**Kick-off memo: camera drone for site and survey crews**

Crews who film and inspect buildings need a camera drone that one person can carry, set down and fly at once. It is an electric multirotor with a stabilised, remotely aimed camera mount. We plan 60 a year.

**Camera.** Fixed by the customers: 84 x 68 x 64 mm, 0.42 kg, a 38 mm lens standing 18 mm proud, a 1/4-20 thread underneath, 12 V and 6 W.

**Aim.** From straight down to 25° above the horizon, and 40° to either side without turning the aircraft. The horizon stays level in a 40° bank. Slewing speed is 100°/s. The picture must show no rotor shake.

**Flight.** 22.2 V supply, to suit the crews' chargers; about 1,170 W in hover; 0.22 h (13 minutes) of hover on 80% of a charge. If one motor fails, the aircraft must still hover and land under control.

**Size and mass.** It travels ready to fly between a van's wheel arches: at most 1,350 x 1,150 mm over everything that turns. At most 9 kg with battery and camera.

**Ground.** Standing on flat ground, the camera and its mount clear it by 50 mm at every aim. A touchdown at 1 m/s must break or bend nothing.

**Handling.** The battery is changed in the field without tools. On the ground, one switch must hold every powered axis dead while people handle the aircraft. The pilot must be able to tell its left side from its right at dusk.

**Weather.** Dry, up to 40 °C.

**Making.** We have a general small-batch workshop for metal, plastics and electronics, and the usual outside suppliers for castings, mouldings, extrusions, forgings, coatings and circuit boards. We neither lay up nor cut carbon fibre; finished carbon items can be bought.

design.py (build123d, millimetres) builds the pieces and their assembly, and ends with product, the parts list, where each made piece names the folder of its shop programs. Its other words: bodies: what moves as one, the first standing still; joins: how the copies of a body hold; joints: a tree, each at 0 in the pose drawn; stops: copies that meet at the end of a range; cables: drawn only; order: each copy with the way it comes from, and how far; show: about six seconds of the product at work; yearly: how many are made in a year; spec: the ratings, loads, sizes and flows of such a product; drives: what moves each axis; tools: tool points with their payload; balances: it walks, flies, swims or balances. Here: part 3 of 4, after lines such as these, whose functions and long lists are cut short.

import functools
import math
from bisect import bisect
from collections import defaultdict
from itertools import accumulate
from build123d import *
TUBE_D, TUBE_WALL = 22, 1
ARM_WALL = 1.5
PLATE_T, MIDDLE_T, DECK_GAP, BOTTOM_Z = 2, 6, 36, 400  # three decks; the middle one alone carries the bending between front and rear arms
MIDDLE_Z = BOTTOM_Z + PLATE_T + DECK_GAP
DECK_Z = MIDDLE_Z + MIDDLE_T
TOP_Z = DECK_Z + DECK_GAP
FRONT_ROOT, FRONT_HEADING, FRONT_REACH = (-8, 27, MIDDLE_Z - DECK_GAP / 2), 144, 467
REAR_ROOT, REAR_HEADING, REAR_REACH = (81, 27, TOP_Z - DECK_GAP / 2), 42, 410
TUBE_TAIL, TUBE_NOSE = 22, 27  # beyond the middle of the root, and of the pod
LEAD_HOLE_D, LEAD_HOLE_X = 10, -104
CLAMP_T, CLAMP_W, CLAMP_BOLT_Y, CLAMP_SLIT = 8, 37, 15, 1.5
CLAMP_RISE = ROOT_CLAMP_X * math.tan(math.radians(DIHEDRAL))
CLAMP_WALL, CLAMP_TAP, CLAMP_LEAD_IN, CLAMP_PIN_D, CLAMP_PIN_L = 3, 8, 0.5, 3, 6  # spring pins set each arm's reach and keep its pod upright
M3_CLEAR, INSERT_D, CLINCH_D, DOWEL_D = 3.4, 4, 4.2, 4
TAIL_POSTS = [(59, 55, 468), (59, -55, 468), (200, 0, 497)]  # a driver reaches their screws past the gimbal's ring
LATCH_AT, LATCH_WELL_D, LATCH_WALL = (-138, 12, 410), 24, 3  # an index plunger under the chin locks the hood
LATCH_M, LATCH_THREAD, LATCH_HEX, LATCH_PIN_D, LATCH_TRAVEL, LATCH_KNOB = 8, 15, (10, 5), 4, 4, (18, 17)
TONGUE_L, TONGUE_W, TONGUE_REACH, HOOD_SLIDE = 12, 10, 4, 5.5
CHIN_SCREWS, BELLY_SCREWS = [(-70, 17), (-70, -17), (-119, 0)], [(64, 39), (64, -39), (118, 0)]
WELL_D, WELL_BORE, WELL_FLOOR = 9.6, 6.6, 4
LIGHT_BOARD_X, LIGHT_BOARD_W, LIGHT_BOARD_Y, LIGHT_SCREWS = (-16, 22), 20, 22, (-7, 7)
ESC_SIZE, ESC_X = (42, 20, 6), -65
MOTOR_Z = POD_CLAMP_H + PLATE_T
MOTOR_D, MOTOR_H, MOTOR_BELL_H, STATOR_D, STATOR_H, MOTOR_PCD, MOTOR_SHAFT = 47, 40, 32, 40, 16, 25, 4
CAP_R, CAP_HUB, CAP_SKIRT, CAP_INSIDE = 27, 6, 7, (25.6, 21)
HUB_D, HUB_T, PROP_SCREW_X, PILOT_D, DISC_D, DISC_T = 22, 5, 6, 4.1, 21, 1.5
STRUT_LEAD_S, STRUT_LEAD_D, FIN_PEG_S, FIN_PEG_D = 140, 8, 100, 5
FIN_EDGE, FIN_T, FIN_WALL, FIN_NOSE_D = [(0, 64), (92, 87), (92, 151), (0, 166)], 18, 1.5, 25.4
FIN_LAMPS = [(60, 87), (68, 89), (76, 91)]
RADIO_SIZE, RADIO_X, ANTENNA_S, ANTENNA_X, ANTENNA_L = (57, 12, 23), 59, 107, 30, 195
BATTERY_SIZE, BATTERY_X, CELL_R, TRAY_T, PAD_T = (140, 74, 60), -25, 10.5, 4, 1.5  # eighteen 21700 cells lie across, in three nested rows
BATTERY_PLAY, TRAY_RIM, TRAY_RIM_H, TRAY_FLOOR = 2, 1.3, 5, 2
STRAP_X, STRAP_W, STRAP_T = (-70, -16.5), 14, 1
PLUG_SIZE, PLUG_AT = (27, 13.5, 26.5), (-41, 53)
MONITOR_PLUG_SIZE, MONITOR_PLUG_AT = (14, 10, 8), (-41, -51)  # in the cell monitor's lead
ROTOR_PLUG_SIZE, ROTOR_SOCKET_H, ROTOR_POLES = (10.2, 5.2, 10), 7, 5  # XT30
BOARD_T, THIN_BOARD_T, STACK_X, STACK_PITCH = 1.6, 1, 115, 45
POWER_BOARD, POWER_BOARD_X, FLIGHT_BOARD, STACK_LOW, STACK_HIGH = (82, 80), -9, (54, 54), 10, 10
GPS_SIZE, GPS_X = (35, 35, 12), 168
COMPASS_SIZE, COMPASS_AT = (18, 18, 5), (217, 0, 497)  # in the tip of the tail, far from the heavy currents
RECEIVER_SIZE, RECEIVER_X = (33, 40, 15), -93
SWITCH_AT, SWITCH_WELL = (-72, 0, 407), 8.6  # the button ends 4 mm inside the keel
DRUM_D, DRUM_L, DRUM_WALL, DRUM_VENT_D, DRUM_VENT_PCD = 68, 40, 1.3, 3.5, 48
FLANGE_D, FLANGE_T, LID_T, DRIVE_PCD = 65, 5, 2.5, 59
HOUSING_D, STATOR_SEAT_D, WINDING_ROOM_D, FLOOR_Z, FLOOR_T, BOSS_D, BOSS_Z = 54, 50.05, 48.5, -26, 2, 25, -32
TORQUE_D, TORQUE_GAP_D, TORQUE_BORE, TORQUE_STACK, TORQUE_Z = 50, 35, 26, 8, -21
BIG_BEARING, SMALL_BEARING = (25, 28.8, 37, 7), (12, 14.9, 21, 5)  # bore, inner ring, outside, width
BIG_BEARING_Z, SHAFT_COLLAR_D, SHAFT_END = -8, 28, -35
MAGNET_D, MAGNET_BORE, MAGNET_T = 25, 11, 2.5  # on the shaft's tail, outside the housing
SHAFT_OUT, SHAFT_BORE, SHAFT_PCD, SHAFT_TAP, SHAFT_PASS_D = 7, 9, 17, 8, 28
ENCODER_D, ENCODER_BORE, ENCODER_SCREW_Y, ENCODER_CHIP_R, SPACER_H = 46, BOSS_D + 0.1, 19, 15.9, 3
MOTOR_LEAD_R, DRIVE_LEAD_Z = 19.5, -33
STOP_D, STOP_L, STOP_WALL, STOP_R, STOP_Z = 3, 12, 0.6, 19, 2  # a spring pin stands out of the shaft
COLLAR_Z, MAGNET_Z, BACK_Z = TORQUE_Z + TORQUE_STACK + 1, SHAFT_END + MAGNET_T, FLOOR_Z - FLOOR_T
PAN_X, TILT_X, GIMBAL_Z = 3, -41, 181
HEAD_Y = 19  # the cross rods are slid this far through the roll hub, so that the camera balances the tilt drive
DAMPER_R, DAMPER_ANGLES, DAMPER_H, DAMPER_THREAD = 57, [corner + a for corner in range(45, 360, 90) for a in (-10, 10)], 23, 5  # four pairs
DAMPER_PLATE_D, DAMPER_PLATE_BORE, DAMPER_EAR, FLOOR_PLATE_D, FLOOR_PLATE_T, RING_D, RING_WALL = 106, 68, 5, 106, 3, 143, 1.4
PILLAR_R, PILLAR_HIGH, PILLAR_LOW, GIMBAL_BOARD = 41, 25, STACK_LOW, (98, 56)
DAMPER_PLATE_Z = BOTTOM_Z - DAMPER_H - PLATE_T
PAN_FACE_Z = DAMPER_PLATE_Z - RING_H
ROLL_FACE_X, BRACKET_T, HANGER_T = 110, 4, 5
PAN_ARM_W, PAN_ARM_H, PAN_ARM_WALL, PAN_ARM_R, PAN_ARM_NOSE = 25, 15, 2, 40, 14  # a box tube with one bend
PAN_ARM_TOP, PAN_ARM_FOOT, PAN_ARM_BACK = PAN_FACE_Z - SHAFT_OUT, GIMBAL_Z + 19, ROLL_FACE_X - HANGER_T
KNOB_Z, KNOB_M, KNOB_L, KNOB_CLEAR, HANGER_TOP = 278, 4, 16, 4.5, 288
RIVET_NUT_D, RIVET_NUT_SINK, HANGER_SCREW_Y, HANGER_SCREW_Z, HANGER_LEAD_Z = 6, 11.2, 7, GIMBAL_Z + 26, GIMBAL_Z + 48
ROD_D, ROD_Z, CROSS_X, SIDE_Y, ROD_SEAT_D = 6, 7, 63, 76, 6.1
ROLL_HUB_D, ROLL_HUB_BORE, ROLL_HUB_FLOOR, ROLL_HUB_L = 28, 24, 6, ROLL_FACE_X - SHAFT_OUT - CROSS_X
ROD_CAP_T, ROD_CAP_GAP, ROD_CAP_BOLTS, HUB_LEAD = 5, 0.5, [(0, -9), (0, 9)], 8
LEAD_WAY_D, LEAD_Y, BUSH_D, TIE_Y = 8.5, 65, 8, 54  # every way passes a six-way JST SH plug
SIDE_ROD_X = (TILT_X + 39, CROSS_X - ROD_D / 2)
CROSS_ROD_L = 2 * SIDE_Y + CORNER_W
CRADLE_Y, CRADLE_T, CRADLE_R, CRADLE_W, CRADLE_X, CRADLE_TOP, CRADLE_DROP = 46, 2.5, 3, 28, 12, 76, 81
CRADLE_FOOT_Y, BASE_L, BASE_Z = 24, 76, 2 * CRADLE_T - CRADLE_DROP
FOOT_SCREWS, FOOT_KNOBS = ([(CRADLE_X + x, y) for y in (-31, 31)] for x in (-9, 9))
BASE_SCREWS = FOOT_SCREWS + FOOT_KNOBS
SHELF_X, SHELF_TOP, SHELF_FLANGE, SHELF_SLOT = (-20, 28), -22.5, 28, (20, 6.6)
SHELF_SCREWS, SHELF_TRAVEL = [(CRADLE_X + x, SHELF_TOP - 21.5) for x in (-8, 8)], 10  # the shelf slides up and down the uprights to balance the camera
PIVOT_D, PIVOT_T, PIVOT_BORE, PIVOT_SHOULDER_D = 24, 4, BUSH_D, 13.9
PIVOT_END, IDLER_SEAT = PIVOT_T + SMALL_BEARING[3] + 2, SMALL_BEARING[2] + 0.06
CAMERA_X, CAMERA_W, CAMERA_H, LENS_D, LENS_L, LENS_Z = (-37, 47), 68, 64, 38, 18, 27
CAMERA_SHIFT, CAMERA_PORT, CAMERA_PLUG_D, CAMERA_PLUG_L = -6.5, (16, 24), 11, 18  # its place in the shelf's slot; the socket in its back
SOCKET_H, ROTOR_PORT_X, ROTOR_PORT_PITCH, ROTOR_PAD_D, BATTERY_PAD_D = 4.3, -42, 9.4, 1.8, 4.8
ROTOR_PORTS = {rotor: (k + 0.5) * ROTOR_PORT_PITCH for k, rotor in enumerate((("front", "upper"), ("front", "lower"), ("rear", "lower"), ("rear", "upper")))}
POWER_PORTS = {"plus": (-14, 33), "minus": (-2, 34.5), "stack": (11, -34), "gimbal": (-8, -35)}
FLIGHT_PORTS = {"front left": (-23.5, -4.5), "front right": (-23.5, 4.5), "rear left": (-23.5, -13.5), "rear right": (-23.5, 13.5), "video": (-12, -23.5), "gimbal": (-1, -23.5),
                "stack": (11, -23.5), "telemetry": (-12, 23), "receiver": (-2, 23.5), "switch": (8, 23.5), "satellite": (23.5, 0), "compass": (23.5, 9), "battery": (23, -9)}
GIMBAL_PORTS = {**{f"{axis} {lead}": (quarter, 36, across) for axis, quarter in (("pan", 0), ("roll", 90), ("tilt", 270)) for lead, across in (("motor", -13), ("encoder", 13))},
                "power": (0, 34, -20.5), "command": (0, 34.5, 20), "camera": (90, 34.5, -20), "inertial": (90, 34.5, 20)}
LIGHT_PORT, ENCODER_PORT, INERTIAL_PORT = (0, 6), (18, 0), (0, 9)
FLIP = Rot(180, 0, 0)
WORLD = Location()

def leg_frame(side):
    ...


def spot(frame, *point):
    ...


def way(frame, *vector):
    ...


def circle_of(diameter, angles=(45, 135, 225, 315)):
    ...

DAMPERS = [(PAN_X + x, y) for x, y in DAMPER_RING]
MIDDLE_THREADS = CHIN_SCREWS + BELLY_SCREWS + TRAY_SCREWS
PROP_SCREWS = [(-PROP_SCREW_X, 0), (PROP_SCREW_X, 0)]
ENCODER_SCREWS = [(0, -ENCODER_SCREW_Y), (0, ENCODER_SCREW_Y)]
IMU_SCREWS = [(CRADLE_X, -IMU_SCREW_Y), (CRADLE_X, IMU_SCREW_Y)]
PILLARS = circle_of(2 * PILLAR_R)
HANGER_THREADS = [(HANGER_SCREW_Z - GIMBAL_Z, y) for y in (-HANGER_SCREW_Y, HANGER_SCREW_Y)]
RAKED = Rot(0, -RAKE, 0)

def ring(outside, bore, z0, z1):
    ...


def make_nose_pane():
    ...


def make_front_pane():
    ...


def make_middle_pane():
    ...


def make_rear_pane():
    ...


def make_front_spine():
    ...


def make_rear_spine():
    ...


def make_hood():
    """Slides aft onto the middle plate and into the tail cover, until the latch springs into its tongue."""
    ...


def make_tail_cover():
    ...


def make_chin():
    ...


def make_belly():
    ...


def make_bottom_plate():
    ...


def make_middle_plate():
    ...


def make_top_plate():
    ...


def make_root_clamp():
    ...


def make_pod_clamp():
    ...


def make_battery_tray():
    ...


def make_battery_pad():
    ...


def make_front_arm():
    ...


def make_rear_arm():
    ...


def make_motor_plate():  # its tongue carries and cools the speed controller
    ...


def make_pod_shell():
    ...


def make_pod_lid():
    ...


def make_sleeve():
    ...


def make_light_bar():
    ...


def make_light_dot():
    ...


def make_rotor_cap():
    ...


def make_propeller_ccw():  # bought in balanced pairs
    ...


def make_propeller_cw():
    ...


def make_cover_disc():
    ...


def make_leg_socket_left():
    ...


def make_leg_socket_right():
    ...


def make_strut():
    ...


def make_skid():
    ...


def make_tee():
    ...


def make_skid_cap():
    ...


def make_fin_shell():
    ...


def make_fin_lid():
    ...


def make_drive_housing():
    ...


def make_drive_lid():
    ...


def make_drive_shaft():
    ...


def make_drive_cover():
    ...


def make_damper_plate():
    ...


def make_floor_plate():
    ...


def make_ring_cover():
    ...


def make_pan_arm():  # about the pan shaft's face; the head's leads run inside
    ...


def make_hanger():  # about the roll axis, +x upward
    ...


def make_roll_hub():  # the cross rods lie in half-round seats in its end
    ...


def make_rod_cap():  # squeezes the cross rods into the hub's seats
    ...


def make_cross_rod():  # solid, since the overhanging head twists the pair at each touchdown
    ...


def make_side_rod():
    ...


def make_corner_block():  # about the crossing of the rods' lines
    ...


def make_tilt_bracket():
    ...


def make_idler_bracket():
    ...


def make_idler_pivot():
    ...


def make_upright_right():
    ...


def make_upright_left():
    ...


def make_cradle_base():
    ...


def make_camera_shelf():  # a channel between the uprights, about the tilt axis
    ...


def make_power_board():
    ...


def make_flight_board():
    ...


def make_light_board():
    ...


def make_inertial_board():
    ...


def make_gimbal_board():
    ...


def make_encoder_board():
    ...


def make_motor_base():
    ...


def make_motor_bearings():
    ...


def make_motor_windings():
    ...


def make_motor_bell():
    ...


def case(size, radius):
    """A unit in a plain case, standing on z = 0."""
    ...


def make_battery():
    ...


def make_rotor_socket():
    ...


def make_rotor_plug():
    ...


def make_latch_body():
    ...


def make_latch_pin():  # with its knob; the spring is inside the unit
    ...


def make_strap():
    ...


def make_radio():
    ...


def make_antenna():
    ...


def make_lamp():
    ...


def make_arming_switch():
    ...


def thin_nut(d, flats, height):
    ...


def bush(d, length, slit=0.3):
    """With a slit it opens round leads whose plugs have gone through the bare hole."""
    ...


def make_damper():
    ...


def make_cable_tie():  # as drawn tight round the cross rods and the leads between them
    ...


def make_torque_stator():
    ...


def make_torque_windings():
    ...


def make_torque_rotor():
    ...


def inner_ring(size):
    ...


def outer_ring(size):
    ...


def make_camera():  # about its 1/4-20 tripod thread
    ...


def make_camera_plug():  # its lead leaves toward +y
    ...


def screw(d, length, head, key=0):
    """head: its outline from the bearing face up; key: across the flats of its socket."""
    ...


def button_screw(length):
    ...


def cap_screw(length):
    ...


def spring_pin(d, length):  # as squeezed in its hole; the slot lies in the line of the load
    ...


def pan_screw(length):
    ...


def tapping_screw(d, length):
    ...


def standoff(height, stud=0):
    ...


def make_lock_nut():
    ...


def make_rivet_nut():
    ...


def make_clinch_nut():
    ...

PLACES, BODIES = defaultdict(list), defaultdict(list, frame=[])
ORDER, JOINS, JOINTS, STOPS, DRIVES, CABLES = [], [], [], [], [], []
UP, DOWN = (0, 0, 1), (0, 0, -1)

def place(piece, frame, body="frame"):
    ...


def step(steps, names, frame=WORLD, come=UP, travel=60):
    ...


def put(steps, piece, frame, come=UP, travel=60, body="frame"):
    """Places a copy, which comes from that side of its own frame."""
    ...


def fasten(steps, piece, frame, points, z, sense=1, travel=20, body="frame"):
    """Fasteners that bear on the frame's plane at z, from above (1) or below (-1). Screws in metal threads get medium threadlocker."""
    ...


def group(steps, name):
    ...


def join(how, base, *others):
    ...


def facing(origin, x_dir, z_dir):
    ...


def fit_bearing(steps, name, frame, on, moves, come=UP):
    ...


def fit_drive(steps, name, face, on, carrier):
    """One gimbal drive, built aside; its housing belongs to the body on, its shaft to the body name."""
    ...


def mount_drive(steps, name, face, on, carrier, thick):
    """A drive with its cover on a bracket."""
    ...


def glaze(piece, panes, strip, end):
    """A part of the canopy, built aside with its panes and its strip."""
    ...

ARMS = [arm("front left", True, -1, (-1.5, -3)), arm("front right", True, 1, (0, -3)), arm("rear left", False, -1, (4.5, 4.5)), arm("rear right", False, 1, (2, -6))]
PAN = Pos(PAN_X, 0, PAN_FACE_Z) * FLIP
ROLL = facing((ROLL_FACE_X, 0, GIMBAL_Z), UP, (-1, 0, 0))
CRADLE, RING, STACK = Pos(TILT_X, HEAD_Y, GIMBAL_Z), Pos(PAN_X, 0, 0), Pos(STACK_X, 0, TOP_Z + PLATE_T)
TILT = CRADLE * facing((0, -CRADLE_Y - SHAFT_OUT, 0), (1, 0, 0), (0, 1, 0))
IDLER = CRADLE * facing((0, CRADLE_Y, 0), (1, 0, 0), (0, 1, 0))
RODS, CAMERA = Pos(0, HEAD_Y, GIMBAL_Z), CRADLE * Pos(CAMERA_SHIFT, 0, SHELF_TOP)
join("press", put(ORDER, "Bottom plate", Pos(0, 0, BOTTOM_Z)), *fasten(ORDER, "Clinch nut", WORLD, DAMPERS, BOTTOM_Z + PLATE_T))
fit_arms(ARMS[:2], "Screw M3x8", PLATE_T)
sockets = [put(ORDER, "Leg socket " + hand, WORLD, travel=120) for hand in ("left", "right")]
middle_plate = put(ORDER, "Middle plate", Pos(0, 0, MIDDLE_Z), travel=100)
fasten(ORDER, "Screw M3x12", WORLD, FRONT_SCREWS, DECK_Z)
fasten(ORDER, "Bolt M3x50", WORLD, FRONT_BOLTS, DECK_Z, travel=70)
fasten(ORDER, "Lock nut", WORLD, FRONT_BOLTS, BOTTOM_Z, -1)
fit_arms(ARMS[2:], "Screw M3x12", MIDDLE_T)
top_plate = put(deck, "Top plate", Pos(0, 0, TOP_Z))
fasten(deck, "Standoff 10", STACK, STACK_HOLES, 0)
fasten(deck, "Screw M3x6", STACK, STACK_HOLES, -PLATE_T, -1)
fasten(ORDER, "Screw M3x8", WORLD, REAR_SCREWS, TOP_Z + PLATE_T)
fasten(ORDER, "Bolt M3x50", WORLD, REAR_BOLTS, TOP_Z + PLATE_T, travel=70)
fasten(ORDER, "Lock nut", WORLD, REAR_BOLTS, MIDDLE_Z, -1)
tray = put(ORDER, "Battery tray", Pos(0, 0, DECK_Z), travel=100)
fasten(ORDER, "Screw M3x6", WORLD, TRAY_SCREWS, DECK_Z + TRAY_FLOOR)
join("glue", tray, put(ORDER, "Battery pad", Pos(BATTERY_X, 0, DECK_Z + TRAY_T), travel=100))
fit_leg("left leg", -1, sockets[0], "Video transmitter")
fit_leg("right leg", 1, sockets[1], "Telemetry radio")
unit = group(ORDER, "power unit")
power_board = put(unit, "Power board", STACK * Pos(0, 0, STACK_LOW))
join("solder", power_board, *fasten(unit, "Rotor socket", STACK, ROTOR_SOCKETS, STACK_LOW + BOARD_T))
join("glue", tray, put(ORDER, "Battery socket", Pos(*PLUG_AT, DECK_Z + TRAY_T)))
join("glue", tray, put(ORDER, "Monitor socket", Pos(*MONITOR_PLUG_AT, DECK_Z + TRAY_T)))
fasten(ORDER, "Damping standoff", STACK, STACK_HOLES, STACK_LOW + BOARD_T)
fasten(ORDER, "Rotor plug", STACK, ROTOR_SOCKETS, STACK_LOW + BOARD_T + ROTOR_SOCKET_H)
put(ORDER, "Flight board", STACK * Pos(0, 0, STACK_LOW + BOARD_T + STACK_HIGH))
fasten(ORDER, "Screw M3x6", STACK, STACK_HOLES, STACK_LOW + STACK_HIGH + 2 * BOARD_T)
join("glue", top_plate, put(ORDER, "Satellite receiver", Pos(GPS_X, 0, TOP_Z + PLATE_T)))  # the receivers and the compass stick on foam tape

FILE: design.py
join("glue", middle_plate, put(ORDER, "Control receiver", Pos(RECEIVER_X, 0, MIDDLE_Z) * FLIP))

# lower hull
belly = place("Belly", WORLD)
ORDER.append({"put": [belly], "path": [[0, 0, -38], [300, 0, 0]]})
fasten(ORDER, "Screw M3x8", WORLD, BELLY_SCREWS, MIDDLE_Z - WELL_FLOOR, -1, 80)
join("glue", belly, put(ORDER, "Compass", Pos(*COMPASS_AT)))
unit, latch = group(ORDER, "chin with switch"), Pos(*LATCH_AT) * FLIP
put(unit, "Chin", WORLD)
put(unit, "Arming switch", Pos(*SWITCH_AT) * FLIP, DOWN)
put(unit, "Switch nut", Pos(*SWITCH_AT) * FLIP)
plunger = step(unit, [place("Latch body", latch), place("Latch pin", latch, "hood latch")], latch)
put(unit, "Latch nut", Pos(*LATCH_AT) * Pos(0, 0, LATCH_WALL))
JOINTS.append({"name": "hood latch", "type": "slide", "on": "frame", "moves": "hood latch", "at": list(LATCH_AT), "axis": list(DOWN), "range": [0, LATCH_TRAVEL], "holds_by": plunger})
ORDER.append({"put": ["@chin with switch"], "path": [[0, 0, -20], [-200, 0, 0]]})
fasten(ORDER, "Screw M3x8", WORLD, CHIN_SCREWS, MIDDLE_Z - WELL_FLOOR, -1, 80)

# the gimbal is built and wired on the bench: pan
gimbal = group(ORDER, "gimbal")
fit_drive(gimbal, "pan", PAN, "frame", put(gimbal, "Floor plate", PAN))
step(gimbal, ["@pan drive"])
fasten(gimbal, "Screw M3x10", PAN, circle_of(DRIVE_PCD), FLOOR_PLATE_T)
fasten(gimbal, "Standoff 10", RING, PILLARS, PAN_FACE_Z, travel=50)
fasten(gimbal, "Screw M3x8", PAN, PILLARS, FLOOR_PLATE_T)
unit, back = group(gimbal, "pan arm"), Plane.YZ.offset(PAN_ARM_BACK).location
pan_arm = put(unit, "Pan arm", RING * Pos(0, 0, PAN_ARM_TOP), body="pan")
join("crimp", pan_arm, put(unit, "Rivet nut", back * Pos(0, KNOB_Z), body="pan"))
unit.append({"put": [place("Short bush", PAN * Pos(0, 0, SHAFT_OUT + PAN_ARM_WALL), "pan")], "path": [[0, 0, -4], [-40, 0, 0]]})
join("glue", pan_arm, *unit[-1]["put"], put(unit, "Short bush", back * Pos(0, HANGER_LEAD_Z), body="pan"))
step(gimbal, ["@pan arm"], come=DOWN)
fasten(gimbal, "Screw M3x8", PAN, circle_of(SHAFT_PCD), SHAFT_OUT + PAN_ARM_WALL, travel=140, body="pan")

# roll
head = group(gimbal, "camera head")
mount_drive(head, "roll", ROLL, "pan", put(head, "Hanger", ROLL, body="pan"), HANGER_T)
hub = put(head, "Roll hub", ROLL * Pos(0, 0, SHAFT_OUT), body="roll")
fasten(head, "Screw M3x12", ROLL, circle_of(SHAFT_PCD), SHAFT_OUT + ROLL_HUB_FLOOR, travel=70, body="roll")
for side in (-1, 1):
    join("glue", hub, put(head, "Short bush", facing((CROSS_X + HUB_LEAD, side * ROLL_HUB_D / 2, GIMBAL_Z), (1, 0, 0), (0, side, 0)), body="roll"))
yoke = group(head, "yoke")
near = put(yoke, "Corner block", RODS * Pos(CROSS_X, -SIDE_Y, 0), body="roll")
cross_rods = [put(yoke, "Cross rod", RODS * facing((CROSS_X, -CROSS_ROD_L / 2, z), (1, 0, 0), (0, 1, 0)), body="roll") for z in (-ROD_Z, ROD_Z)]
far = put(yoke, "Corner block", RODS * Pos(CROSS_X, SIDE_Y, 0), (0, 1, 0), body="roll")
side_rods = {}
for side, corner in ((-1, near), (1, far)):
    side_rods[side] = [put(yoke, "Side rod", RODS * Pos(SIDE_ROD_X[0], side * SIDE_Y, z) * Rot(0, 90, 0), DOWN, body="roll") for z in (-ROD_Z, ROD_Z)]
    join("glue", corner, *cross_rods, *side_rods[side])
    yoke.append({"put": [place("Cable tie", RODS * Pos(CROSS_X, side * TIE_Y, 0), "roll")], "in_place": "tied"})
    join("tie", cross_rods[0], *yoke[-1]["put"])
step(head, ["@yoke"], ROLL)
cap = ROLL * Pos(0, 0, SHAFT_OUT + ROLL_HUB_L + ROD_CAP_GAP)
join("clamp", put(head, "Rod cap", cap, travel=80, body="roll"), *cross_rods)
fasten(head, "Bolt M3x45", cap, ROD_CAP_BOLTS, ROD_CAP_T, travel=120, body="roll")  # these take 1.2 N m
gimbal.append({"put": ["@camera head"], "path": [[5, 0, 0], [0, 0, -150]]})
fasten(gimbal, "Thumb screw", back, [(0, KNOB_Z)], HANGER_T, 1, 30, "pan")  # clamps the hanger's tongue, and carries the head while its two screws go in
fasten(gimbal, "Screw M3x6", back, [(y, HANGER_SCREW_Z) for y in (-HANGER_SCREW_Y, HANGER_SCREW_Y)], -PAN_ARM_WALL, -1, 170, "pan")

# tilt
unit = group(gimbal, "tilt unit")
bracket = put(unit, "Tilt bracket", TILT, body="roll")
join("glue", bracket, *side_rods[-1])
mount_drive(unit, "tilt", TILT, "roll", bracket, BRACKET_T)
cradle, floor = group(unit, "cradle"), CRADLE * Pos(0, 0, BASE_Z)
put(cradle, "Cradle base", floor * Pos(0, 0, -CRADLE_T), body="tilt")
fasten(cradle, "Spacer", floor, IMU_SCREWS, 0, body="tilt")
put(cradle, "Inertial board", floor * Pos(CRADLE_X, 0, SPACER_H), body="tilt")
fasten(cradle, "Screw M2x6", floor, IMU_SCREWS, SPACER_H + THIN_BOARD_T, body="tilt")
uprights = step(cradle, [place("Upright " + hand, CRADLE, "tilt") for hand in ("left", "right")], come=DOWN, travel=180)
fasten(cradle, "Screw M3x6", CRADLE, FOOT_SCREWS, -CRADLE_DROP, -1, body="tilt")
fasten(cradle, "Foot knob", CRADLE, FOOT_KNOBS, -CRADLE_DROP, -1, body="tilt")
join("glue", uprights[1], put(cradle, "Short bush", IDLER * Pos(0, 0, -CRADLE_T) * FLIP, travel=20, body="tilt"))
channel, flanks = group(cradle, "shelf"), CRADLE * Plane.XZ.location
shelf = put(channel, "Camera shelf", CRADLE, body="tilt")
for side in (-1, 1):
    join("press", shelf, *fasten(channel, "Clinch nut", flanks, SHELF_SCREWS, side * (CRADLE_Y - 2 * CRADLE_T), -side, body="tilt"))
step(cradle, ["@shelf"], come=(-1, 0, 0))
for side in (-1, 1):
    fasten(cradle, "Screw M3x8", flanks, SHELF_SCREWS, side * CRADLE_Y, side, body="tilt")
step(unit, ["@cradle"], come=(0, 1, 0))
fasten(unit, "Screw M3x8", TILT, circle_of(SHAFT_PCD), SHAFT_OUT + CRADLE_T, body="tilt")
pivot = put(unit, "Idler pivot", IDLER, body="tilt")
fasten(unit, "Screw M3x6", IDLER, circle_of(SHAFT_PCD), -CRADLE_T, -1, body="tilt")
idler = fit_bearing(unit, "Idler bearing", IDLER * Pos(0, 0, PIVOT_T + 1), "roll", "tilt")
join("press", pivot, idler[1])
join("glue", pivot, put(unit, "Pivot bush", IDLER * Pos(0, 0, PIVOT_END), body="tilt"))
join("glue", put(unit, "Idler bracket", IDLER * Pos(0, 0, PIVOT_T + 1), body="roll"), idler[0], *side_rods[1])
step(gimbal, ["@tilt unit"], come=(-1, 0, 0), travel=80)

# the leads are plugged into the open gimbal board from above, before the ring is closed; the whole then hangs on eight screws and two plugs
put(gimbal, "Gimbal board", RING * Pos(0, 0, PAN_FACE_Z + PILLAR_LOW))
fasten(gimbal, "Stud standoff", RING, PILLARS, PAN_FACE_Z + PILLAR_LOW + BOARD_T, travel=40)
put(gimbal, "Ring cover", RING * Pos(0, 0, PAN_FACE_Z))
put(gimbal, "Damper plate", RING * Pos(0, 0, DAMPER_PLATE_Z))
fasten(gimbal, "Screw M3x6", RING, PILLARS, DAMPER_PLATE_Z + PLATE_T)
fasten(ORDER, "Damper", WORLD, DAMPERS, BOTTOM_Z, -1)
step(ORDER, ["@gimbal"], come=DOWN, travel=400)
fasten(ORDER, "Screw M3x6", WORLD, DAMPERS, DAMPER_PLATE_Z, -1, 60)

# tail cover, camera, battery and hood
unit, tail_cover = glaze("Tail cover", ["Rear"], "Rear spine", 1)
join("press", tail_cover, *step(unit, [place("Insert", Pos(*post) * FLIP) for post in TAIL_POSTS], come=DOWN))  # knurled and set with heat
step(ORDER, ["@glazed tail cover"], travel=120)
step(ORDER, [place("Screw M3x8", Pos(x, y, z - WELL_FLOOR) * FLIP) for x, y, z in TAIL_POSTS], come=DOWN, travel=110)
camera = put(ORDER, "Camera", CAMERA, (-1, 0, 0), 250, "tilt")
ORDER.append({"put": [place("Camera screw", CAMERA * Pos(0, 0, -CRADLE_T) * FLIP, "tilt")], "path": [[0, 0, -10], [-250, 0, 0]]})
join("press", camera, put(ORDER, "Camera plug", CAMERA * Pos(CAMERA_X[1], *CAMERA_PORT), (1, 0, 0), 15, "tilt"))  # a keyed push-pull plug
battery = place("Battery", Pos(BATTERY_X, 0, DECK_Z + TRAY_T + PAD_T))
ORDER.append({"put": [battery], "path": [[0, 0, TRAY_RIM_H], [-22, 0, 0], [0, 0, 120]]})
for x in STRAP_X:
    ORDER.append({"put": [place("Strap", Pos(x, 0, DECK_Z + TRAY_T + PAD_T))], "in_place": "threaded"})
    join("tie", battery, *ORDER[-1]["put"])  # drawn tight through a buckle and closed by hook and loop
put(ORDER, "Battery plug", Pos(PLUG_AT[0] - PLUG_SIZE[0], PLUG_AT[1], DECK_Z + TRAY_T), (-1, 0, 0), 20)
put(ORDER, "Monitor plug", Pos(MONITOR_PLUG_AT[0] - MONITOR_PLUG_SIZE[0], MONITOR_PLUG_AT[1], DECK_Z + TRAY_T), (-1, 0, 0), 15)
glaze("Hood", ["Nose", "Front", "Middle"], "Front spine", -1)
ORDER.append({"put": ["@glazed hood"], "path": [[-HOOD_SLIDE, 0, 0], [0, 0, 140]], "aside": {plunger[1]: [0, 0, -LATCH_TRAVEL]}})

# propellers go on last; the lower ones keep their backs upward
for name, _, pod, _, _, sense, phases in ARMS:
    for level, turn, hand, phase in zip(("upper", "lower"), (WORLD, FLIP), (sense, -sense), phases):
        seat, body = pod * turn * Pos(0, 0, MOTOR_Z + MOTOR_H) * Rot(0, 0, phase), f"{name} {level} rotor"
        put(ORDER, "Rotor cap", seat, body=body)
        step(ORDER, [place("Propeller ccw" if hand > 0 else "Propeller cw", seat * Pos(0, 0, CAP_HUB + HUB_T / 2) * turn, body)], seat)
        put(ORDER, "Cover disc", seat * Pos(0, 0, CAP_HUB + HUB_T), body=body)
        fasten(ORDER, "Screw M3x18", seat, PROP_SCREWS, CAP_HUB + HUB_T + DISC_T, travel=30, body=body)


# ---- wiring
def lead(d, colour, *route):
    """A lead through corner points, bent to a little over three diameters; a body's name among them holds for the points after it."""
    body, corners = "frame", []
    for item in route:
        if isinstance(item, str):
            body = item
        else:
            corners.append((body, Vector(*item)))
    runs = [(b - a).normalized() for (_, a), (_, b) in zip(corners, corners[1:])]
    stations = [(*corners[0], runs[0])]
    for (body, corner), before, after in zip(corners[1:], runs, runs[1:]):
        reach = 3.15 * d * math.tan(math.radians(before.get_angle(after)) / 2)
        stations += [(body, corner - before * reach, before), (body, corner + after * reach, after)]
    stations.append((*corners[-1], runs[-1]))
    apart = [now for now, then in zip(stations, stations[1:]) if (then[1] - now[1]).length > 0.2] + stations[-1:]
    CABLES.append({"d": d, "finish": colour + " rubber", "through": [[body, spot(WORLD, *at), way(WORLD, *run)] for body, at, run in apart]})


def via(frame, *points):
    return [spot(frame, *point) for point in points]


def arch(lane, top, end, *over):
    """Up a lane, across at the height top, and down onto a board."""
    return [(*point[:2], top) for point in (lane, *over, end)] + [end]


def power_port(at, height=0):
    return spot(STACK, *at, STACK_LOW + BOARD_T + height)


def flight_port(name, dy=0):
    x, y = FLIGHT_PORTS[name]
    return spot(STACK, x, y + dy, STACK_LOW + STACK_HIGH + 2 * BOARD_T + SOCKET_H)


def gimbal_port(name, above=0, radius=None):
    """A point over a socket of the gimbal board, or at that radius on the way to it."""
    quarter, out, across = GIMBAL_PORTS[name]
    share = radius / math.hypot(out, across) if radius else 1
    return spot(RING * Rot(0, 0, quarter), share * out, share * across, PAN_FACE_Z + PILLAR_LOW + BOARD_T + SOCKET_H + above)

def wire_arm(name, pod):
    end, side = name.split()[0], 1 if "right" in name else -1
    tail, esc_z = -TUBE_TAIL - (FRONT_REACH if end == "front" else REAR_REACH), MOTOR_Z + ESC_SIZE[2] / 2
    esc_in, esc_out = ESC_X - ESC_SIZE[0] / 2, ESC_X + ESC_SIZE[0] / 2
    for level, up, seat in (("upper", 1, pod), ("lower", -1, pod * FLIP)):
        for d, colour, pole in ((3, "red", 1), (3, "black", -1), (1.5, "white", 0)):
            across = -2.3 * pole
            y = -side * across if end == "front" else side * across
            route = via(pod, (esc_in, y, up * esc_z), (LEAD_HOLE_X + 2.2, y, up * esc_z), (LEAD_HOLE_X - 2.2, y, up * 3))
            mouth, inward = Vector(*spot(pod, tail, y, up * 3)), Vector(*way(pod, -1, 0, 0))
            if end == "front":
                turn = mouth + inward * ((side * (5 + across) - mouth.Y) / inward.Y)
                route += [tuple(turn), (51 - 1.8 * up, turn.Y, turn.Z)]
            else:
                route.append(tuple(mouth + inward * (6 - 2 * up)))
            if pole:
                plug = power_port((ROTOR_PORT_X + pole * ROTOR_POLES / 2, side * ROTOR_PORTS[end, level]), ROTOR_SOCKET_H + ROTOR_PLUG_SIZE[2])
                route += arch(route[-1], 524.8 + 3 * up + 1.5 * pole if end == "front" else 520.3, plug)
            elif end == "front":
                route += arch(route[-1], 515.5 + up, flight_port(name, side * up), (64, side * 9.4), (80, side * 9.4))
            else:
                route += arch(route[-1], 515.5 + up, flight_port(name, side * up), (68, side * 18.8), (80, side * 18.8))
            lead(d, colour, *route)
        for y in (-3.1, 0, 3.1):  # the motor's three phases
            lead(3, "black", *via(seat, (esc_out, y, MOTOR_Z + 1.7), (-21.5, y, MOTOR_Z + 1.7), (-17, y, MOTOR_Z + 5.5)))
        for colour, k in (("red", -0.65), ("black", 0.65)):
            (x, z), y = LIGHT_PORT, LIGHT_BOARD_Y + THIN_BOARD_T + 1.5
            lead(1.2, colour, *via(seat, *[(*p, esc_z + k) for p in ((esc_out, 7), (-36, 7), (-27.5, 17.5), (-16, y), (x + k, y))], (x + k, y, z + 3)))


def drive_leads(face, out):
    """The ends of a drive's two leads, from the radius out to its windings and to its encoder board."""
    under, over = TORQUE_Z - 8.9, BOSS_Z - 1.5
    return via(face, (out, 0.9, under), (MOTOR_LEAD_R, 0.9, under), (MOTOR_LEAD_R, 0.9, TORQUE_Z - 4)), via(face, (out, -0.9, over), (ENCODER_PORT[0] + 3, -0.9, over))


def wire_head(port, lane, side):
    """From the gimbal board down the pan shaft, along the inside of the pan arm, and out behind the hanger."""
    y, wide, top = 0.9 * side, 6.5 * side, 24.6 + lane
    knee = Pos(PAN_ARM_BACK - PAN_ARM_H / 2 - PAN_ARM_R, wide, PAN_ARM_TOP - PAN_ARM_H / 2 - PAN_ARM_R)
    bend = via(knee, *[(x, 0, z) for x, z in circle_of(2 * (PAN_ARM_R + lane), range(90, -1, -15))])
    x, z, out = bend[-1][0], bend[0][2], HANGER_LEAD_Z + lane
    return [gimbal_port(port), gimbal_port(port, 10), gimbal_port(port, top, 27), (PAN_X + lane, y, gimbal_port(port, top)[2]), "pan", (PAN_X + lane, y, z), (PAN_X + 20, y, z), *bend,
            (x, wide, KNOB_Z - 8), (x, y, out + 14), (x, y, out)]


for name, _, pod, *_ in ARMS:
    wire_arm(name, pod)

# battery (10 mm2, PTFE), with a loop that lets its plug be drawn, and the links between the boards
plug_x, plug_y = PLUG_AT
pack_front = BATTERY_X - BATTERY_SIZE[0] / 2
for colour, pole, z, over in (("red", "plus", 467.5, [(76, 39.5, 511.5), (58, 41, 510), (40, 43, 500)]), ("black", "minus", 455, [(90, 42, 511.5), (72, 45.5, 505), (46, 46.5, 490)])):
    lead(5.5, colour, (pack_front, -8, z), (-124, -8, z), (-124, 28, z), (-95, plug_y, z), (plug_x - 1.5 * PLUG_SIZE[0], plug_y, z))
    pad = power_port(POWER_PORTS[pole])
    lead(5.5, colour, pad, (*pad[:2], over[0][2]), *over, (0, 47, z), (-20, plug_y, z), (plug_x + PLUG_SIZE[0] / 2, plug_y, z))
(length, _, height), (x, y) = MONITOR_PLUG_SIZE, MONITOR_PLUG_AT
z = DECK_Z + TRAY_T + height / 2
lead(1.5, "grey", (pack_front + 12, -BATTERY_SIZE[1] / 2, 470), (pack_front + 12, y, 470), (pack_front + 12, y, z), (x - 1.5 * length, y, z))
lead(1.5, "grey", (x + length / 2, y, z), (-20, y, z), (40, -44, 497), (100, -42, 508), (118, -30, 515), *arch((128, -14), 515, flight_port("battery")))
start = power_port(POWER_PORTS["stack"], SOCKET_H)
lead(1.6, "grey", start, *arch(start, 514.8, flight_port("stack")))
start = (GPS_X - GPS_SIZE[0] / 2 + 4, 0, TOP_Z + PLATE_T + GPS_SIZE[2])
lead(2, "grey", start, *arch(start, 516.5, flight_port("satellite")))
x, _, z = COMPASS_AT
lead(1.5, "grey", (x - COMPASS_SIZE[0] / 2, 7, z + 3), (180, 7, z + 3), *arch((155, 9), 515, flight_port("compass")))
lead(1.5, "grey", (RECEIVER_X + RECEIVER_SIZE[0] / 2, -2, 435.6), *[(x, y, 435.6) for x, y in ((-26, -2), (-7, 25), (11, 13), (48.5, 13))], (48.5, 13, 524), (85, 18, 524),
     *arch((102, 19), 518, flight_port("receiver")))
lead(1.5, "grey", (SWITCH_AT[0], 0, SWITCH_AT[2] + 16), *[(x, y, 435.6) for x, y in (SWITCH_AT[:2], (-28, 0), (-8, 28.5), (11, 16), (48.5, 16))], (48.5, 16, 526), (85, 15, 525.5),
     *arch((110, 16), 518, flight_port("switch")))

# radios and their lamps
for side, port in ((-1, "video"), (1, "telemetry")):
    raked, front = leg_frame(side) * RAKED, RADIO_X - RADIO_SIZE[0] / 2
    lead(2, "black", *via(raked, (front, 0, ANTENNA_S), (22, 0, ANTENNA_S), (22, 0, STRUT_LEAD_S - 4), (0, 0, STRUT_LEAD_S + 3), (0, 0, 488)), (20, side * 45, 509), (38, side * 38, 514),
         (56, side * 24, 524), (76, side * 22, 524), *arch((92, side * 23), 518, flight_port(port)))
    for x, s in FIN_LAMPS:
        lead(1, "grey", *via(raked, (x, 1, s), (x, 4.5, s), (x, 4.5, ANTENNA_S - RADIO_SIZE[2] / 2)))

# to the gimbal board and the pan drive
for port, y, gate, start, over in (("power", -16.5, -15, power_port(POWER_PORTS["gimbal"], SOCKET_H), [(92, -37, 512), (66, -39, 512), (50, -30, 512)]),
                                   ("command", -13, 13, flight_port("gimbal"), [(100, -19, 519), (84, -17, 524)])):
    lead(2, "black", start, (*start[:2], over[0][2]), *over, (50, y, over[-1][2]), (50, y, 431), (28, gate, 431), (28, gate, 372), gimbal_port(port, 6), gimbal_port(port))
for port, end in zip(("pan motor", "pan encoder"), drive_leads(PAN, 33)):
    lead(1.5, "black", gimbal_port(port), (*gimbal_port(port)[:2], end[0][2]), *end)

# to the head: six leads, each with a plug of its own that is drawn through the ways; they twist in the hollow shafts
behind = ROLL_FACE_X - SHAFT_END + 2
for lane, ports in ((-1.7, ("roll motor", "roll encoder")), (0, ("tilt encoder", "tilt motor")), (1.7, ("camera", "inertial"))):
    for port, side in zip(ports, (1, -1)):
        route, y, z = wire_head(port, lane, side), 0.9 * side, 0.9 * side
        level = route[-1][2]
        if "roll" in port:
            end = drive_leads(ROLL, DRUM_D / 2)["encoder" in port]
            lead(1.5, "black", *route, (*end[0][:2], level), *end[1:])
            continue
        out = -1 if "tilt" in port else 1
        wide, bore, exit_x = y * (2 + out), GIMBAL_Z - 0.85 * out, CROSS_X + HUB_LEAD
        route += [(ROLL_FACE_X + 10, y, level), (behind, wide, level), (behind, wide, bore), (behind - 6, wide, bore), "roll", (CROSS_X + 34, y, bore),
                  *[(x, out * across, GIMBAL_Z + 2.4 * side) for x, across in ((exit_x + 12, 1), (exit_x, 1), (exit_x, ROLL_HUB_D / 2 + 4))],
                  *via(RODS, (CROSS_X, out * (TIE_Y - 6), z), (CROSS_X, out * LEAD_Y, z))]
        if "tilt" in port:
            lead(1.5, "black", *route, spot(RODS, CROSS_X - 19, -LEAD_Y, z), *drive_leads(TILT, 60)["encoder" in port])
            continue
        flank = CAMERA_W / 2 + 3.5
        route += [*via(CRADLE, (0, LEAD_Y, z), (0, LEAD_Y - 6, z)), "tilt", *via(CRADLE, (0, CRADLE_Y - 1, z), (0, flank, z))]
        if port == "camera":
            x, (y, z) = CAMERA_X[1] + CAMERA_PLUG_L - 5, CAMERA_PORT
            lead(1.5, "black", *route, *via(CAMERA, (x, flank, z), (x, y + CAMERA_PLUG_D, z)))
        else:
            x, y, top = CRADLE_X + INERTIAL_PORT[0], INERTIAL_PORT[1], BASE_Z + SPACER_H + THIN_BOARD_T + SOCKET_H
            lead(1.5, "black", *route, *via(CRADLE, (SHELF_X[1] + 4, flank, z), (SHELF_X[1] + 4, flank, top + 7), (x, y, top + 7), (x, y, top)))


def copies(piece, shape):
    return [frame * shape for frame in PLACES[piece]]


if __name__ == "__main__":
    assembly = Compound(children=[
        *copies("Hood", make_hood()),  # Hood
        *copies("Tail cover", make_tail_cover()),  # Tail cover
        *copies("Nose pane", make_nose_pane()),  # Nose pane
        *copies("Front pane", make_front_pane()),  # Front pane
        *copies("Middle pane", make_middle_pane()),  # Middle pane
        *copies("Rear pane", make_rear_pane()),  # Rear pane
        *copies("Front spine", make_front_spine()),  # Front spine
        *copies("Rear spine", make_rear_spine()),  # Rear spine
        *copies("Chin", make_chin()),  # Chin
        *copies("Belly", make_belly()),  # Belly
        *copies("Bottom plate", make_bottom_plate()),  # Bottom plate
        *copies("Middle plate", make_middle_plate()),  # Middle plate
        *copies("Top plate", make_top_plate()),  # Top plate
        *copies("Root clamp", make_root_clamp()),  # Root clamp
        *copies("Battery tray", make_battery_tray()),  # Battery tray
        *copies("Battery pad", make_battery_pad()),  # Battery pad
        *copies("Front arm", make_front_arm()),  # Front arm
        *copies("Rear arm", make_rear_arm()),  # Rear arm
        *copies("Pod clamp", make_pod_clamp()),  # Pod clamp
        *copies("Motor plate", make_motor_plate()),  # Motor plate
        *copies("Pod shell", make_pod_shell()),  # Pod shell
        *copies("Pod lid", make_pod_lid()),  # Pod lid
        *copies("Sleeve", make_sleeve()),  # Sleeve
        *copies("Light dot", make_light_dot()),  # Light dot
        *copies("Blue light bar", make_light_bar()),  # Blue light bar
        *copies("Green light bar", make_light_bar()),  # Green light bar
        *copies("Rotor cap", make_rotor_cap()),  # Rotor cap
        *copies("Propeller ccw", make_propeller_ccw()),  # Propeller ccw
        *copies("Propeller cw", make_propeller_cw()),  # Propeller cw
        *copies("Cover disc", make_cover_disc()),  # Cover disc
        *copies("Leg socket left", make_leg_socket_left()),  # Leg socket left
        *copies("Leg socket right", make_leg_socket_right()),  # Leg socket right
        *copies("Strut", make_strut()),  # Strut
        *copies("Skid", make_skid()),  # Skid
        *copies("Tee", make_tee()),  # Tee
        *copies("Skid cap", make_skid_cap()),  # Skid cap
        *copies("Fin shell", make_fin_shell()),  # Fin shell
        *copies("Fin lid", make_fin_lid()),  # Fin lid
        *copies("Drive housing", make_drive_housing()),  # Drive housing
        *copies("Drive lid", make_drive_lid()),  # Drive lid
        *copies("Drive shaft", make_drive_shaft()),  # Drive shaft
        *copies("Drive cover", make_drive_cover()),  # Drive cover
        *copies("Damper plate", make_damper_plate()),  # Damper plate
        *copies("Floor plate", make_floor_plate()),  # Floor plate
        *copies("Ring cover", make_ring_cover()),  # Ring cover
        *copies("Pan arm", make_pan_arm()),  # Pan arm
        *copies("Hanger", make_hanger()),  # Hanger
        *copies("Roll hub", make_roll_hub()),  # Roll hub
        *copies("Cross rod", make_cross_rod()),  # Cross rod
        *copies("Side rod", make_side_rod()),  # Side rod
        *copies("Corner block", make_corner_block()),  # Corner block
        *copies("Tilt bracket", make_tilt_bracket()),  # Tilt bracket
        *copies("Idler bracket", make_idler_bracket()),  # Idler bracket
        *copies("Idler pivot", make_idler_pivot()),  # Idler pivot
        *copies("Rod cap", make_rod_cap()),  # Rod cap
        *copies("Upright left", make_upright_left()),  # Upright left
        *copies("Upright right", make_upright_right()),  # Upright right
        *copies("Cradle base", make_cradle_base()),  # Cradle base
        *copies("Camera shelf", make_camera_shelf()),  # Camera shelf
        *copies("Power board", make_power_board()),  # Power board
        *copies("Flight board", make_flight_board()),  # Flight board
        *copies("Gimbal board", make_gimbal_board()),  # Gimbal board
        *copies("Encoder board", make_encoder_board()),  # Encoder board
        *copies("Inertial board", make_inertial_board()),  # Inertial board
        *copies("Light board", make_light_board()),  # Light board
        *copies("Motor base", make_motor_base()),  # Motor base
        *copies("Motor windings", make_motor_windings()),  # Motor windings
        *copies("Motor bearings", make_motor_bearings()),  # Motor bearings
        *copies("Motor bell", make_motor_bell()),  # Motor bell
        *copies("Stop pin", spring_pin(STOP_D, STOP_L)),  # Stop pin
        *copies("Clamp pin", spring_pin(CLAMP_PIN_D, CLAMP_PIN_L)),  # Clamp pin
        *copies("Cable tie", make_cable_tie()),  # Cable tie
        *copies("Damper", make_damper()),  # Damper
        *copies("Camera", make_camera()),  # Camera
        *copies("Camera plug", make_camera_plug()),  # Camera plug
        *copies("Strap", make_strap()),  # Strap
        *copies("Antenna", make_antenna()),  # Antenna
        *copies("Arming switch", make_arming_switch()),  # Arming switch
        *copies("Switch nut", thin_nut(7, 10, 2)),  # Switch nut
        *copies("Latch body", make_latch_body()),  # Latch body
        *copies("Latch pin", make_latch_pin()),  # Latch pin
        *copies("Latch nut", thin_nut(LATCH_M, 13, 4)),  # Latch nut
        *copies("Rivet nut", make_rivet_nut()),  # Rivet nut
        *copies("Lock nut", make_lock_nut()),  # Lock nut
        *copies("Clinch nut", make_clinch_nut()),  # Clinch nut
        *copies("Gimbal stator", make_torque_stator()),  # Gimbal stator
        *copies("Gimbal windings", make_torque_windings()),  # Gimbal windings
        *copies("Gimbal rotor", make_torque_rotor()),  # Gimbal rotor
        *copies("Encoder magnet", ring(MAGNET_D, MAGNET_BORE, 0, MAGNET_T)),  # Encoder magnet
        *copies("Speed controller", case(ESC_SIZE, 1.5)),  # Speed controller
        *copies("Battery", make_battery()),  # Battery
        *copies("Rotor socket", make_rotor_socket()),  # Rotor socket
        *copies("Rotor plug", make_rotor_plug()),  # Rotor plug
        *copies("Compass", case(COMPASS_SIZE, 1)),  # Compass
        *copies("Battery socket", case(PLUG_SIZE, 2)),  # Battery socket
        *copies("Battery plug", case(PLUG_SIZE, 2)),  # Battery plug
        *copies("Monitor socket", case(MONITOR_PLUG_SIZE, 1)),  # Monitor socket
        *copies("Monitor plug", case(MONITOR_PLUG_SIZE, 1)),  # Monitor plug
        *copies("Satellite receiver", case(GPS_SIZE, 3)),  # Satellite receiver
        *copies("Control receiver", case(RECEIVER_SIZE, 1.5)),  # Control receiver
        *copies("Video transmitter", make_radio()),  # Video transmitter
        *copies("Telemetry radio", make_radio()),  # Telemetry radio
        *copies("Yellow lamp", make_lamp()),  # Yellow lamp
        *copies("Green lamp", make_lamp()),  # Green lamp
        *copies("Red lamp", make_lamp()),  # Red lamp
        *copies("Output bearing inner ring", inner_ring(BIG_BEARING)),  # Output bearing inner ring
        *copies("Output bearing outer ring", outer_ring(BIG_BEARING)),  # Output bearing outer ring
        *copies("Rear bearing inner ring", inner_ring(SMALL_BEARING)),  # Rear bearing inner ring
        *copies("Rear bearing outer ring", outer_ring(SMALL_BEARING)),  # Rear bearing outer ring
        *copies("Idler bearing inner ring", inner_ring(SMALL_BEARING)),  # Idler bearing inner ring
        *copies("Idler bearing outer ring", outer_ring(SMALL_BEARING)),  # Idler bearing outer ring
        *copies("Standoff 10", standoff(STACK_LOW)),  # Standoff 10
        *copies("Stud standoff", standoff(PILLAR_HIGH, 6)),  # Stud standoff
        *copies("Damping standoff", standoff(STACK_HIGH, 6)),  # Damping standoff
        *copies("Short bush", bush(BUSH_D, CRADLE_T)),  # Short bush
        *copies("Arm bush", bush(LEAD_HOLE_D, 2.5)),  # Arm bush
        *copies("Mouth bush", bush(TUBE_D - 2 * ARM_WALL, 4, 0)),  # Mouth bush
        *copies("Pivot bush", bush(PIVOT_BORE, PIVOT_END)),  # Pivot bush
        *copies("Spacer", ring(4, 2.2, 0, SPACER_H)),  # Spacer
        *copies("Insert", ring(INSERT_D, 3, -4, 0)),  # Insert
        *copies("Camera screw", screw(6.35, 8, [(9, 0), (9, 3.5), (8.5, 4)])),  # Camera screw
        *copies("Thumb screw", screw(KNOB_M, KNOB_L, [(5, 0), (5, 10), (10, 10), (11, 11), (11, 16), (10, 17)])),  # Thumb screw
        *copies("Foot knob", screw(3, 6, [(9, 0), (9, 4), (6, 5), (6, 8), (5, 9)])),  # Foot knob
        *copies("Screw M3x6", button_screw(6)),  # Screw M3x6
        *copies("Screw M3x8", button_screw(8)),  # Screw M3x8
        *copies("Screw M3x10", button_screw(10)),  # Screw M3x10
        *copies("Screw M3x12", button_screw(12)),  # Screw M3x12
        *copies("Screw M3x18", button_screw(18)),  # Screw M3x18
        *copies("Bolt M3x35", cap_screw(35)),  # Bolt M3x35
        *copies("Bolt M3x45", cap_screw(45)),  # Bolt M3x45
        *copies("Bolt M3x50", cap_screw(50)),  # Bolt M3x50
        *copies("Screw M2x6", pan_screw(6)),  # Screw M2x6
        *copies("Tapping screw short", tapping_screw(2.2, 6.5)),  # Tapping screw short
        *copies("Tapping screw", tapping_screw(2.2, 9.5)),  # Tapping screw
        *copies("Tapping screw long", tapping_screw(2.2, 19)),  # Tapping screw long
        *copies("Leg screw", tapping_screw(2.9, 9.5)),  # Leg screw
    ])


def thread(d, pitch, start, end, male=False):
    return {"male": male, "d": d, "pitch": pitch, "from": list(start), "to": list(end)}


def tapped(places, z0, z1, d=3):
    return [thread(d, {2: 0.4, 3: 0.5, 4: 0.7}[d], (x, y, z0), (x, y, z1)) for x, y in places]


def made(names, material, finish, **more):
    return {name: {"folder": name.lower().replace(" ", "_"), "material": material, "finish": finish, **more} for name in names}


def bought(name, material, finish, grams, **more):
    return {"bought": name, "material": material, "finish": finish, "grams": grams, **more}


def post(name, height, grams, stud=0):
    threads = tapped([(0, 0)], height, height - 6 if stud else 0) + [thread(3, 0.5, (0, 0, 0), (0, 0, -stud), True)] * bool(stud)
    return bought(name, "aluminium", "black anodised", grams, threads=threads)


ALU, ALU_SHEET, ALU_HARD, ALU_TUBE, NYLON = "aluminium 6061-T6", "aluminium 5052-H32", "aluminium 7075-T6", "aluminium 6063-T6", "PA12"
BLACK, GRAPHITE = "black anodised", "#313133 paint"
OUTRUNNER = "brushless outrunner motor 4016, 370 KV, 22.2 V 500 W, shaft 4, two 4 x 9 x 4 bearings"
FRAMELESS = "frameless torque motor 50 x 8, bore 26, 22.2 V, 0.25 N m at 0.8 A"
QS8 = "QS8-S anti-spark connector pair, 110 A, 300 A peak"
XT30 = "XT30U keyed connector pair, board socket and cable plug, 15 A, 30 A peak"
MONITOR_PAIR = "five-way keyed in-line connector pair, parted by hand"
PLUNGER = "index plunger M8x1, pin 4, travel 4, no rest position"
SPINS = {f"{name} {level} rotor": sense for name, *_, sense, _ in ARMS for level in ("upper", "lower")}


def flying(turns, **gimbal):
    return {"move": {**{rotor: sense * 360 * turns for rotor, sense in SPINS.items()}, **gimbal}, "seconds": 1.5, "steady": True}


product = {
    "name": "Coaxial eight-rotor camera drone",
    "yearly": 60,
    "pieces": {
        **made(["Hood", "Tail cover", "Chin", "Belly"], NYLON, "#3c3c3e paint"),
        **made(["Front spine", "Rear spine"], NYLON, "#0e0e10 paint"),
        **made(["Nose pane", "Front pane", "Middle pane", "Rear pane"], "PETG", "#4a4e53 plastic"),
        **made(["Pod shell", "Pod lid", "Sleeve", "Fin shell", "Fin lid", "Ring cover"], NYLON, GRAPHITE),
        **made(["Drive cover"], NYLON, "#5a5a5c paint"),
        **made(["Leg socket left", "Leg socket right", "Tee", "Battery tray", "Tilt bracket", "Idler bracket"], NYLON, "#2c2c2e plastic"),
        **made(["Bottom plate", "Top plate", "Pod clamp", "Front arm", "Rear arm", "Motor plate", "Cover disc", "Strut",
                "Drive lid", "Damper plate", "Floor plate", "Rod cap", "Side rod", "Corner block"], ALU, BLACK),
        **made(["Skid", "Cross rod"], ALU_HARD, BLACK),
        **made(["Root clamp"], ALU, BLACK, threads=[thread(3, 0.5, *[(0, -CLAMP_BOLT_Y, end * z - CLAMP_RISE) for z in (DECK_GAP / 2, DECK_GAP / 2 - CLAMP_TAP)]) for end in (-1, 1)]),
        **made(["Roll hub"], ALU, BLACK, threads=tapped(ROD_CAP_BOLTS, ROLL_HUB_FLOOR, 0)),
        **made(["Rotor cap"], ALU, "aluminium"),
        **made(["Middle plate"], ALU, BLACK, threads=tapped(MIDDLE_THREADS, MIDDLE_T, 0)),
        **made(["Drive housing"], ALU, BLACK, threads=tapped(circle_of(DRIVE_PCD), -LID_T, -LID_T - FLANGE_T) + tapped(ENCODER_SCREWS, FLOOR_Z, BACK_Z, 2)),
        **made(["Drive shaft"], ALU_HARD, "aluminium", threads=tapped(circle_of(SHAFT_PCD), SHAFT_OUT, SHAFT_OUT - SHAFT_TAP)),
        **made(["Idler pivot"], ALU_HARD, "aluminium", threads=tapped(circle_of(SHAFT_PCD), 0, PIVOT_T)),
        **made(["Hanger"], ALU, BLACK, threads=tapped(HANGER_THREADS, 0, HANGER_T)),
        **made(["Pan arm"], ALU_TUBE, "dark grey anodised"),
        **made(["Upright left", "Upright right", "Camera shelf"], ALU_SHEET, "dark grey anodised"),
        **made(["Cradle base"], ALU, BLACK, threads=tapped(IMU_SCREWS, CRADLE_T, 0, 2) + tapped(BASE_SCREWS, CRADLE_T, 0)),
        **made(["Skid cap", "Battery pad"], "rubber EPDM", "black rubber"),
        **made(["Blue light bar"], "acrylic", "#5ab4f0 plastic", folder="light_bar"),
        **made(["Green light bar"], "acrylic", "#8ce65a plastic", folder="light_bar"),
        **made(["Light dot"], "acrylic", "#e6e632 plastic"),
        **made(["Power board", "Flight board", "Gimbal board", "Encoder board", "Inertial board", "Light board"], "FR4", "green"),
        **{"Propeller " + hand: bought(f"carbon propeller 16 x 5.3 inch, {hand}, balanced, 4 mm bore, two M3 at 12 mm", "carbon and epoxy", "#39393b plastic", 30) for hand in ("ccw", "cw")},
        "Motor base": bought(OUTRUNNER, "aluminium", BLACK, 21, threads=tapped(circle_of(MOTOR_PCD, range(0, 360, 90)), 0, 4.5)),
        "Motor windings": bought(OUTRUNNER, "copper on silicon steel", "copper", 88),
        "Motor bearings": bought(OUTRUNNER, "steel", "steel", 2),
        "Motor bell": bought(OUTRUNNER, "aluminium and steel", BLACK, 59, threads=tapped(PROP_SCREWS, MOTOR_H, MOTOR_H - 7)),
        "Speed controller": bought("brushless speed controller 40 A, 25.2 V, with 5 V outlet and bullet plugs", "plastic", "black plastic", 20),
        "Gimbal stator": bought(FRAMELESS, "laminated silicon steel", "steel", 39.6),
        "Gimbal windings": bought(FRAMELESS, "copper, potted", "copper", 43),
        "Gimbal rotor": bought(FRAMELESS, "steel ring with neodymium magnets", "nickel", 27),
        "Encoder magnet": bought("ring magnet 25 x 11 x 2.5, N35, magnetised across", "neodymium", "nickel", 7.4),

        "Stop pin": bought("slotted spring pin ISO 8752 3 x 12, heavy duty, 6.32 kN", "spring steel", "oiled spring steel", 0.393, flexible=True),
        "Clamp pin": bought("slotted spring pin ISO 8752 3 x 6, heavy duty, 6.32 kN", "spring steel", "oiled spring steel", 0.2, flexible=True),
        "Latch body": bought(PLUNGER, "zinc steel", "black zinc", 6, threads=[thread(LATCH_M, 1, (0, 0, -1), (0, 0, -LATCH_THREAD), True)]),
        "Latch pin": bought(PLUNGER, "steel pin, blackened, with a pa6 knob", "black", 6),
        "Latch nut": bought("thin nut ISO 8675 M8 x 1", "steel", "zinc steel", 3, threads=[thread(LATCH_M, 1, (0, 0, 0), (0, 0, 4))]),
        "Rivet nut": bought("blind rivet nut M4, flat head, sheet 0.5-3, steel", "zinc steel", "zinc steel", 1.38, threads=tapped([(0, 0)], -5.5, -10, KNOB_M)),
        "Cable tie": bought("cable tie 2.5 x 100, nylon, 80 N", "nylon", "black plastic", 0.2, flexible=True),
        "Damper": bought("silicone gimbal damper 17 x 23 for hanging loads, 60 N, M3 stud and insert, with safety tie", "silicone", "black rubber", 5,
                         threads=[thread(3, 0.5, (0, 0, 0), (0, 0, -DAMPER_THREAD), True)] + tapped([(0, 0)], DAMPER_H, DAMPER_H - DAMPER_THREAD)),
        "Camera": bought("4K box camera with lens, 12 V 6 W, 1/4-20 thread", "magnesium and glass", "#242426 plastic", 420, threads=[thread(6.35, 1.27, (0, 0, 0), (0, 0, 7))]),
        "Camera plug": bought("six-way push-pull plug, keyed, right-angle", "plastic", "black plastic", 6),
        "Camera screw": bought("camera screw 1/4-20 x 8, knurled head 18", "stainless steel", "steel", 9, threads=[thread(6.35, 1.27, (0, 0, 0), (0, 0, -8), True)]),
        "Thumb screw": bought("knurled thumb screw M4 x 16, with collar, head 22 x 17", "aluminium", BLACK, 12, threads=[thread(KNOB_M, 0.7, (0, 0, 0), (0, 0, -KNOB_L), True)]),
        "Foot knob": bought("knurled thumb screw M3 x 6, plastic head 18 x 9", "steel and plastic", "black plastic", 2, threads=[thread(3, 0.5, (0, 0, 0), (0, 0, -6), True)]),
        "Battery": bought("lithium-ion battery pack 6S3P of 21700 power cells, 22.2 V, 15000 mAh, 180 A, with 200 A fuse at the cells, SMBus cell monitor, thermistor and charge protection",
                          "lithium-ion cells", "#2a4a8c plastic", 1360),
        "Rotor socket": bought(XT30, "nylon and brass", "yellow plastic", 1),
        "Rotor plug": bought(XT30, "nylon and brass", "yellow plastic", 1),
        "Battery socket": bought(QS8, "plastic", "black plastic", 18),
        "Battery plug": bought(QS8, "plastic", "black plastic", 17),
        "Monitor socket": bought(MONITOR_PAIR, "plastic", "white plastic", 1),
        "Monitor plug": bought(MONITOR_PAIR, "plastic", "white plastic", 1),
        "Strap": bought("hook-and-loop strap with buckle 14 x 350", "fabric", "black fabric", 3, flexible=True),
        "Satellite receiver": bought("satellite receiver, 5 V 0.5 W, on foam tape", "plastic", "black plastic", 22),
        "Compass": bought("three-axis compass module, I2C, 5 V 0.05 W, on foam tape", "plastic", "black plastic", 3),
        "Control receiver": bought("radio control receiver 2.4 GHz, 5 V 0.5 W, on foam tape", "plastic", "black plastic", 20),
        **{piece: bought(name, "aluminium", "aluminium", 22, threads=[thread(6.35, 0.706, (RADIO_SIZE[0] / 2, 0, 0), (FIN_EDGE[1][0] - RADIO_X + 6, 0, 0), True)])
           for piece, name in (("Video transmitter", "video transmitter 5.8 GHz, 12 V 3 W, SMA socket"), ("Telemetry radio", "telemetry radio 2.4 GHz, 12 V 1 W, SMA socket"))},
        "Antenna": bought("dual-band rod antenna 200 mm, right-angle SMA plug with swivel nut", "plastic", "black plastic", 20, threads=[thread(6.35, 0.706, (0, 0, 0), (7, 0, 0))]),
        **{colour + " lamp": {"bought": "LED 5", "finish": colour.lower() + " plastic"} for colour in ("Yellow", "Green", "Red")},
        "Arming switch": bought("latching push switch, gold contacts, M7 bush, 24 V 0.1 A", "plastic", "black plastic", 3, threads=[thread(7, 0.75, (0, 0, -2), (0, 0, 3), True)]),
        "Switch nut": bought("thin panel nut M7 x 0.75", "brass", "nickel", 0.8, threads=[thread(7, 0.75, (0, 0, 0), (0, 0, 2))]),
        **{f"{name} bearing {part} ring": {"bought": "BEARING " + size} for name, size in (("Output", "6805"), ("Rear", "6801"), ("Idler", "6801")) for part in ("inner", "outer")},
        "Standoff 10": post("hexagon standoff M3 x 10, female-female, aluminium", STACK_LOW, 0.6),
        "Stud standoff": post("hexagon standoff M3 x 25, male-female, aluminium", PILLAR_HIGH, 1.7, 6),
        "Damping standoff": post("anti-vibration standoff M3 x 10, male-female", STACK_HIGH, 0.8, 6),
        **{size + " bush": bought(f"nylon cable bush {name}", "nylon", "black plastic", grams)
           for size, name, grams in (("Short", "8 x 2.5, split", 0.05), ("Arm", "10 x 2.5, split", 0.07), ("Mouth", "19 x 4", 0.2), ("Pivot", "8 x 11, split", 0.17))},
        "Spacer": bought("round spacer M2 x 3, bore 2.2, outside 4, nylon", "nylon", "white plastic", 0.03),
        **{f"Screw M3x{length}": {"bought": f"ISO7380 M3x{length}", "finish": "black zinc"} for length in (6, 8, 10, 12, 18)},
        **{f"Bolt M3x{length}": {"bought": f"ISO4762 M3x{length}", "finish": "black zinc"} for length in (35, 45, 50)},
        "Screw M2x6": {"bought": "ISO7045 M2x6"},
        **{piece: {"bought": "TAPPING " + size, "finish": "black zinc"}
           for piece, size in (("Tapping screw short", "2.2x6.5"), ("Tapping screw", "2.2x9.5"), ("Tapping screw long", "2.2x19"), ("Leg screw", "2.9x9.5"))},
        "Lock nut": {"bought": "ISO10511 M3"},
        "Clinch nut": {"bought": "CLINCH M3"},
        "Insert": {"bought": "INSERT M3x4"},
    },
    "bodies": dict(BODIES),
    "joins": JOINS,
    "joints": JOINTS,
    "stops": STOPS,
    "drives": DRIVES,
    "tools": [{"on": "Camera shelf-1", "at": [TILT_X, HEAD_Y, GIMBAL_Z], "payload_kg": 0.42}],
    "balances": True,
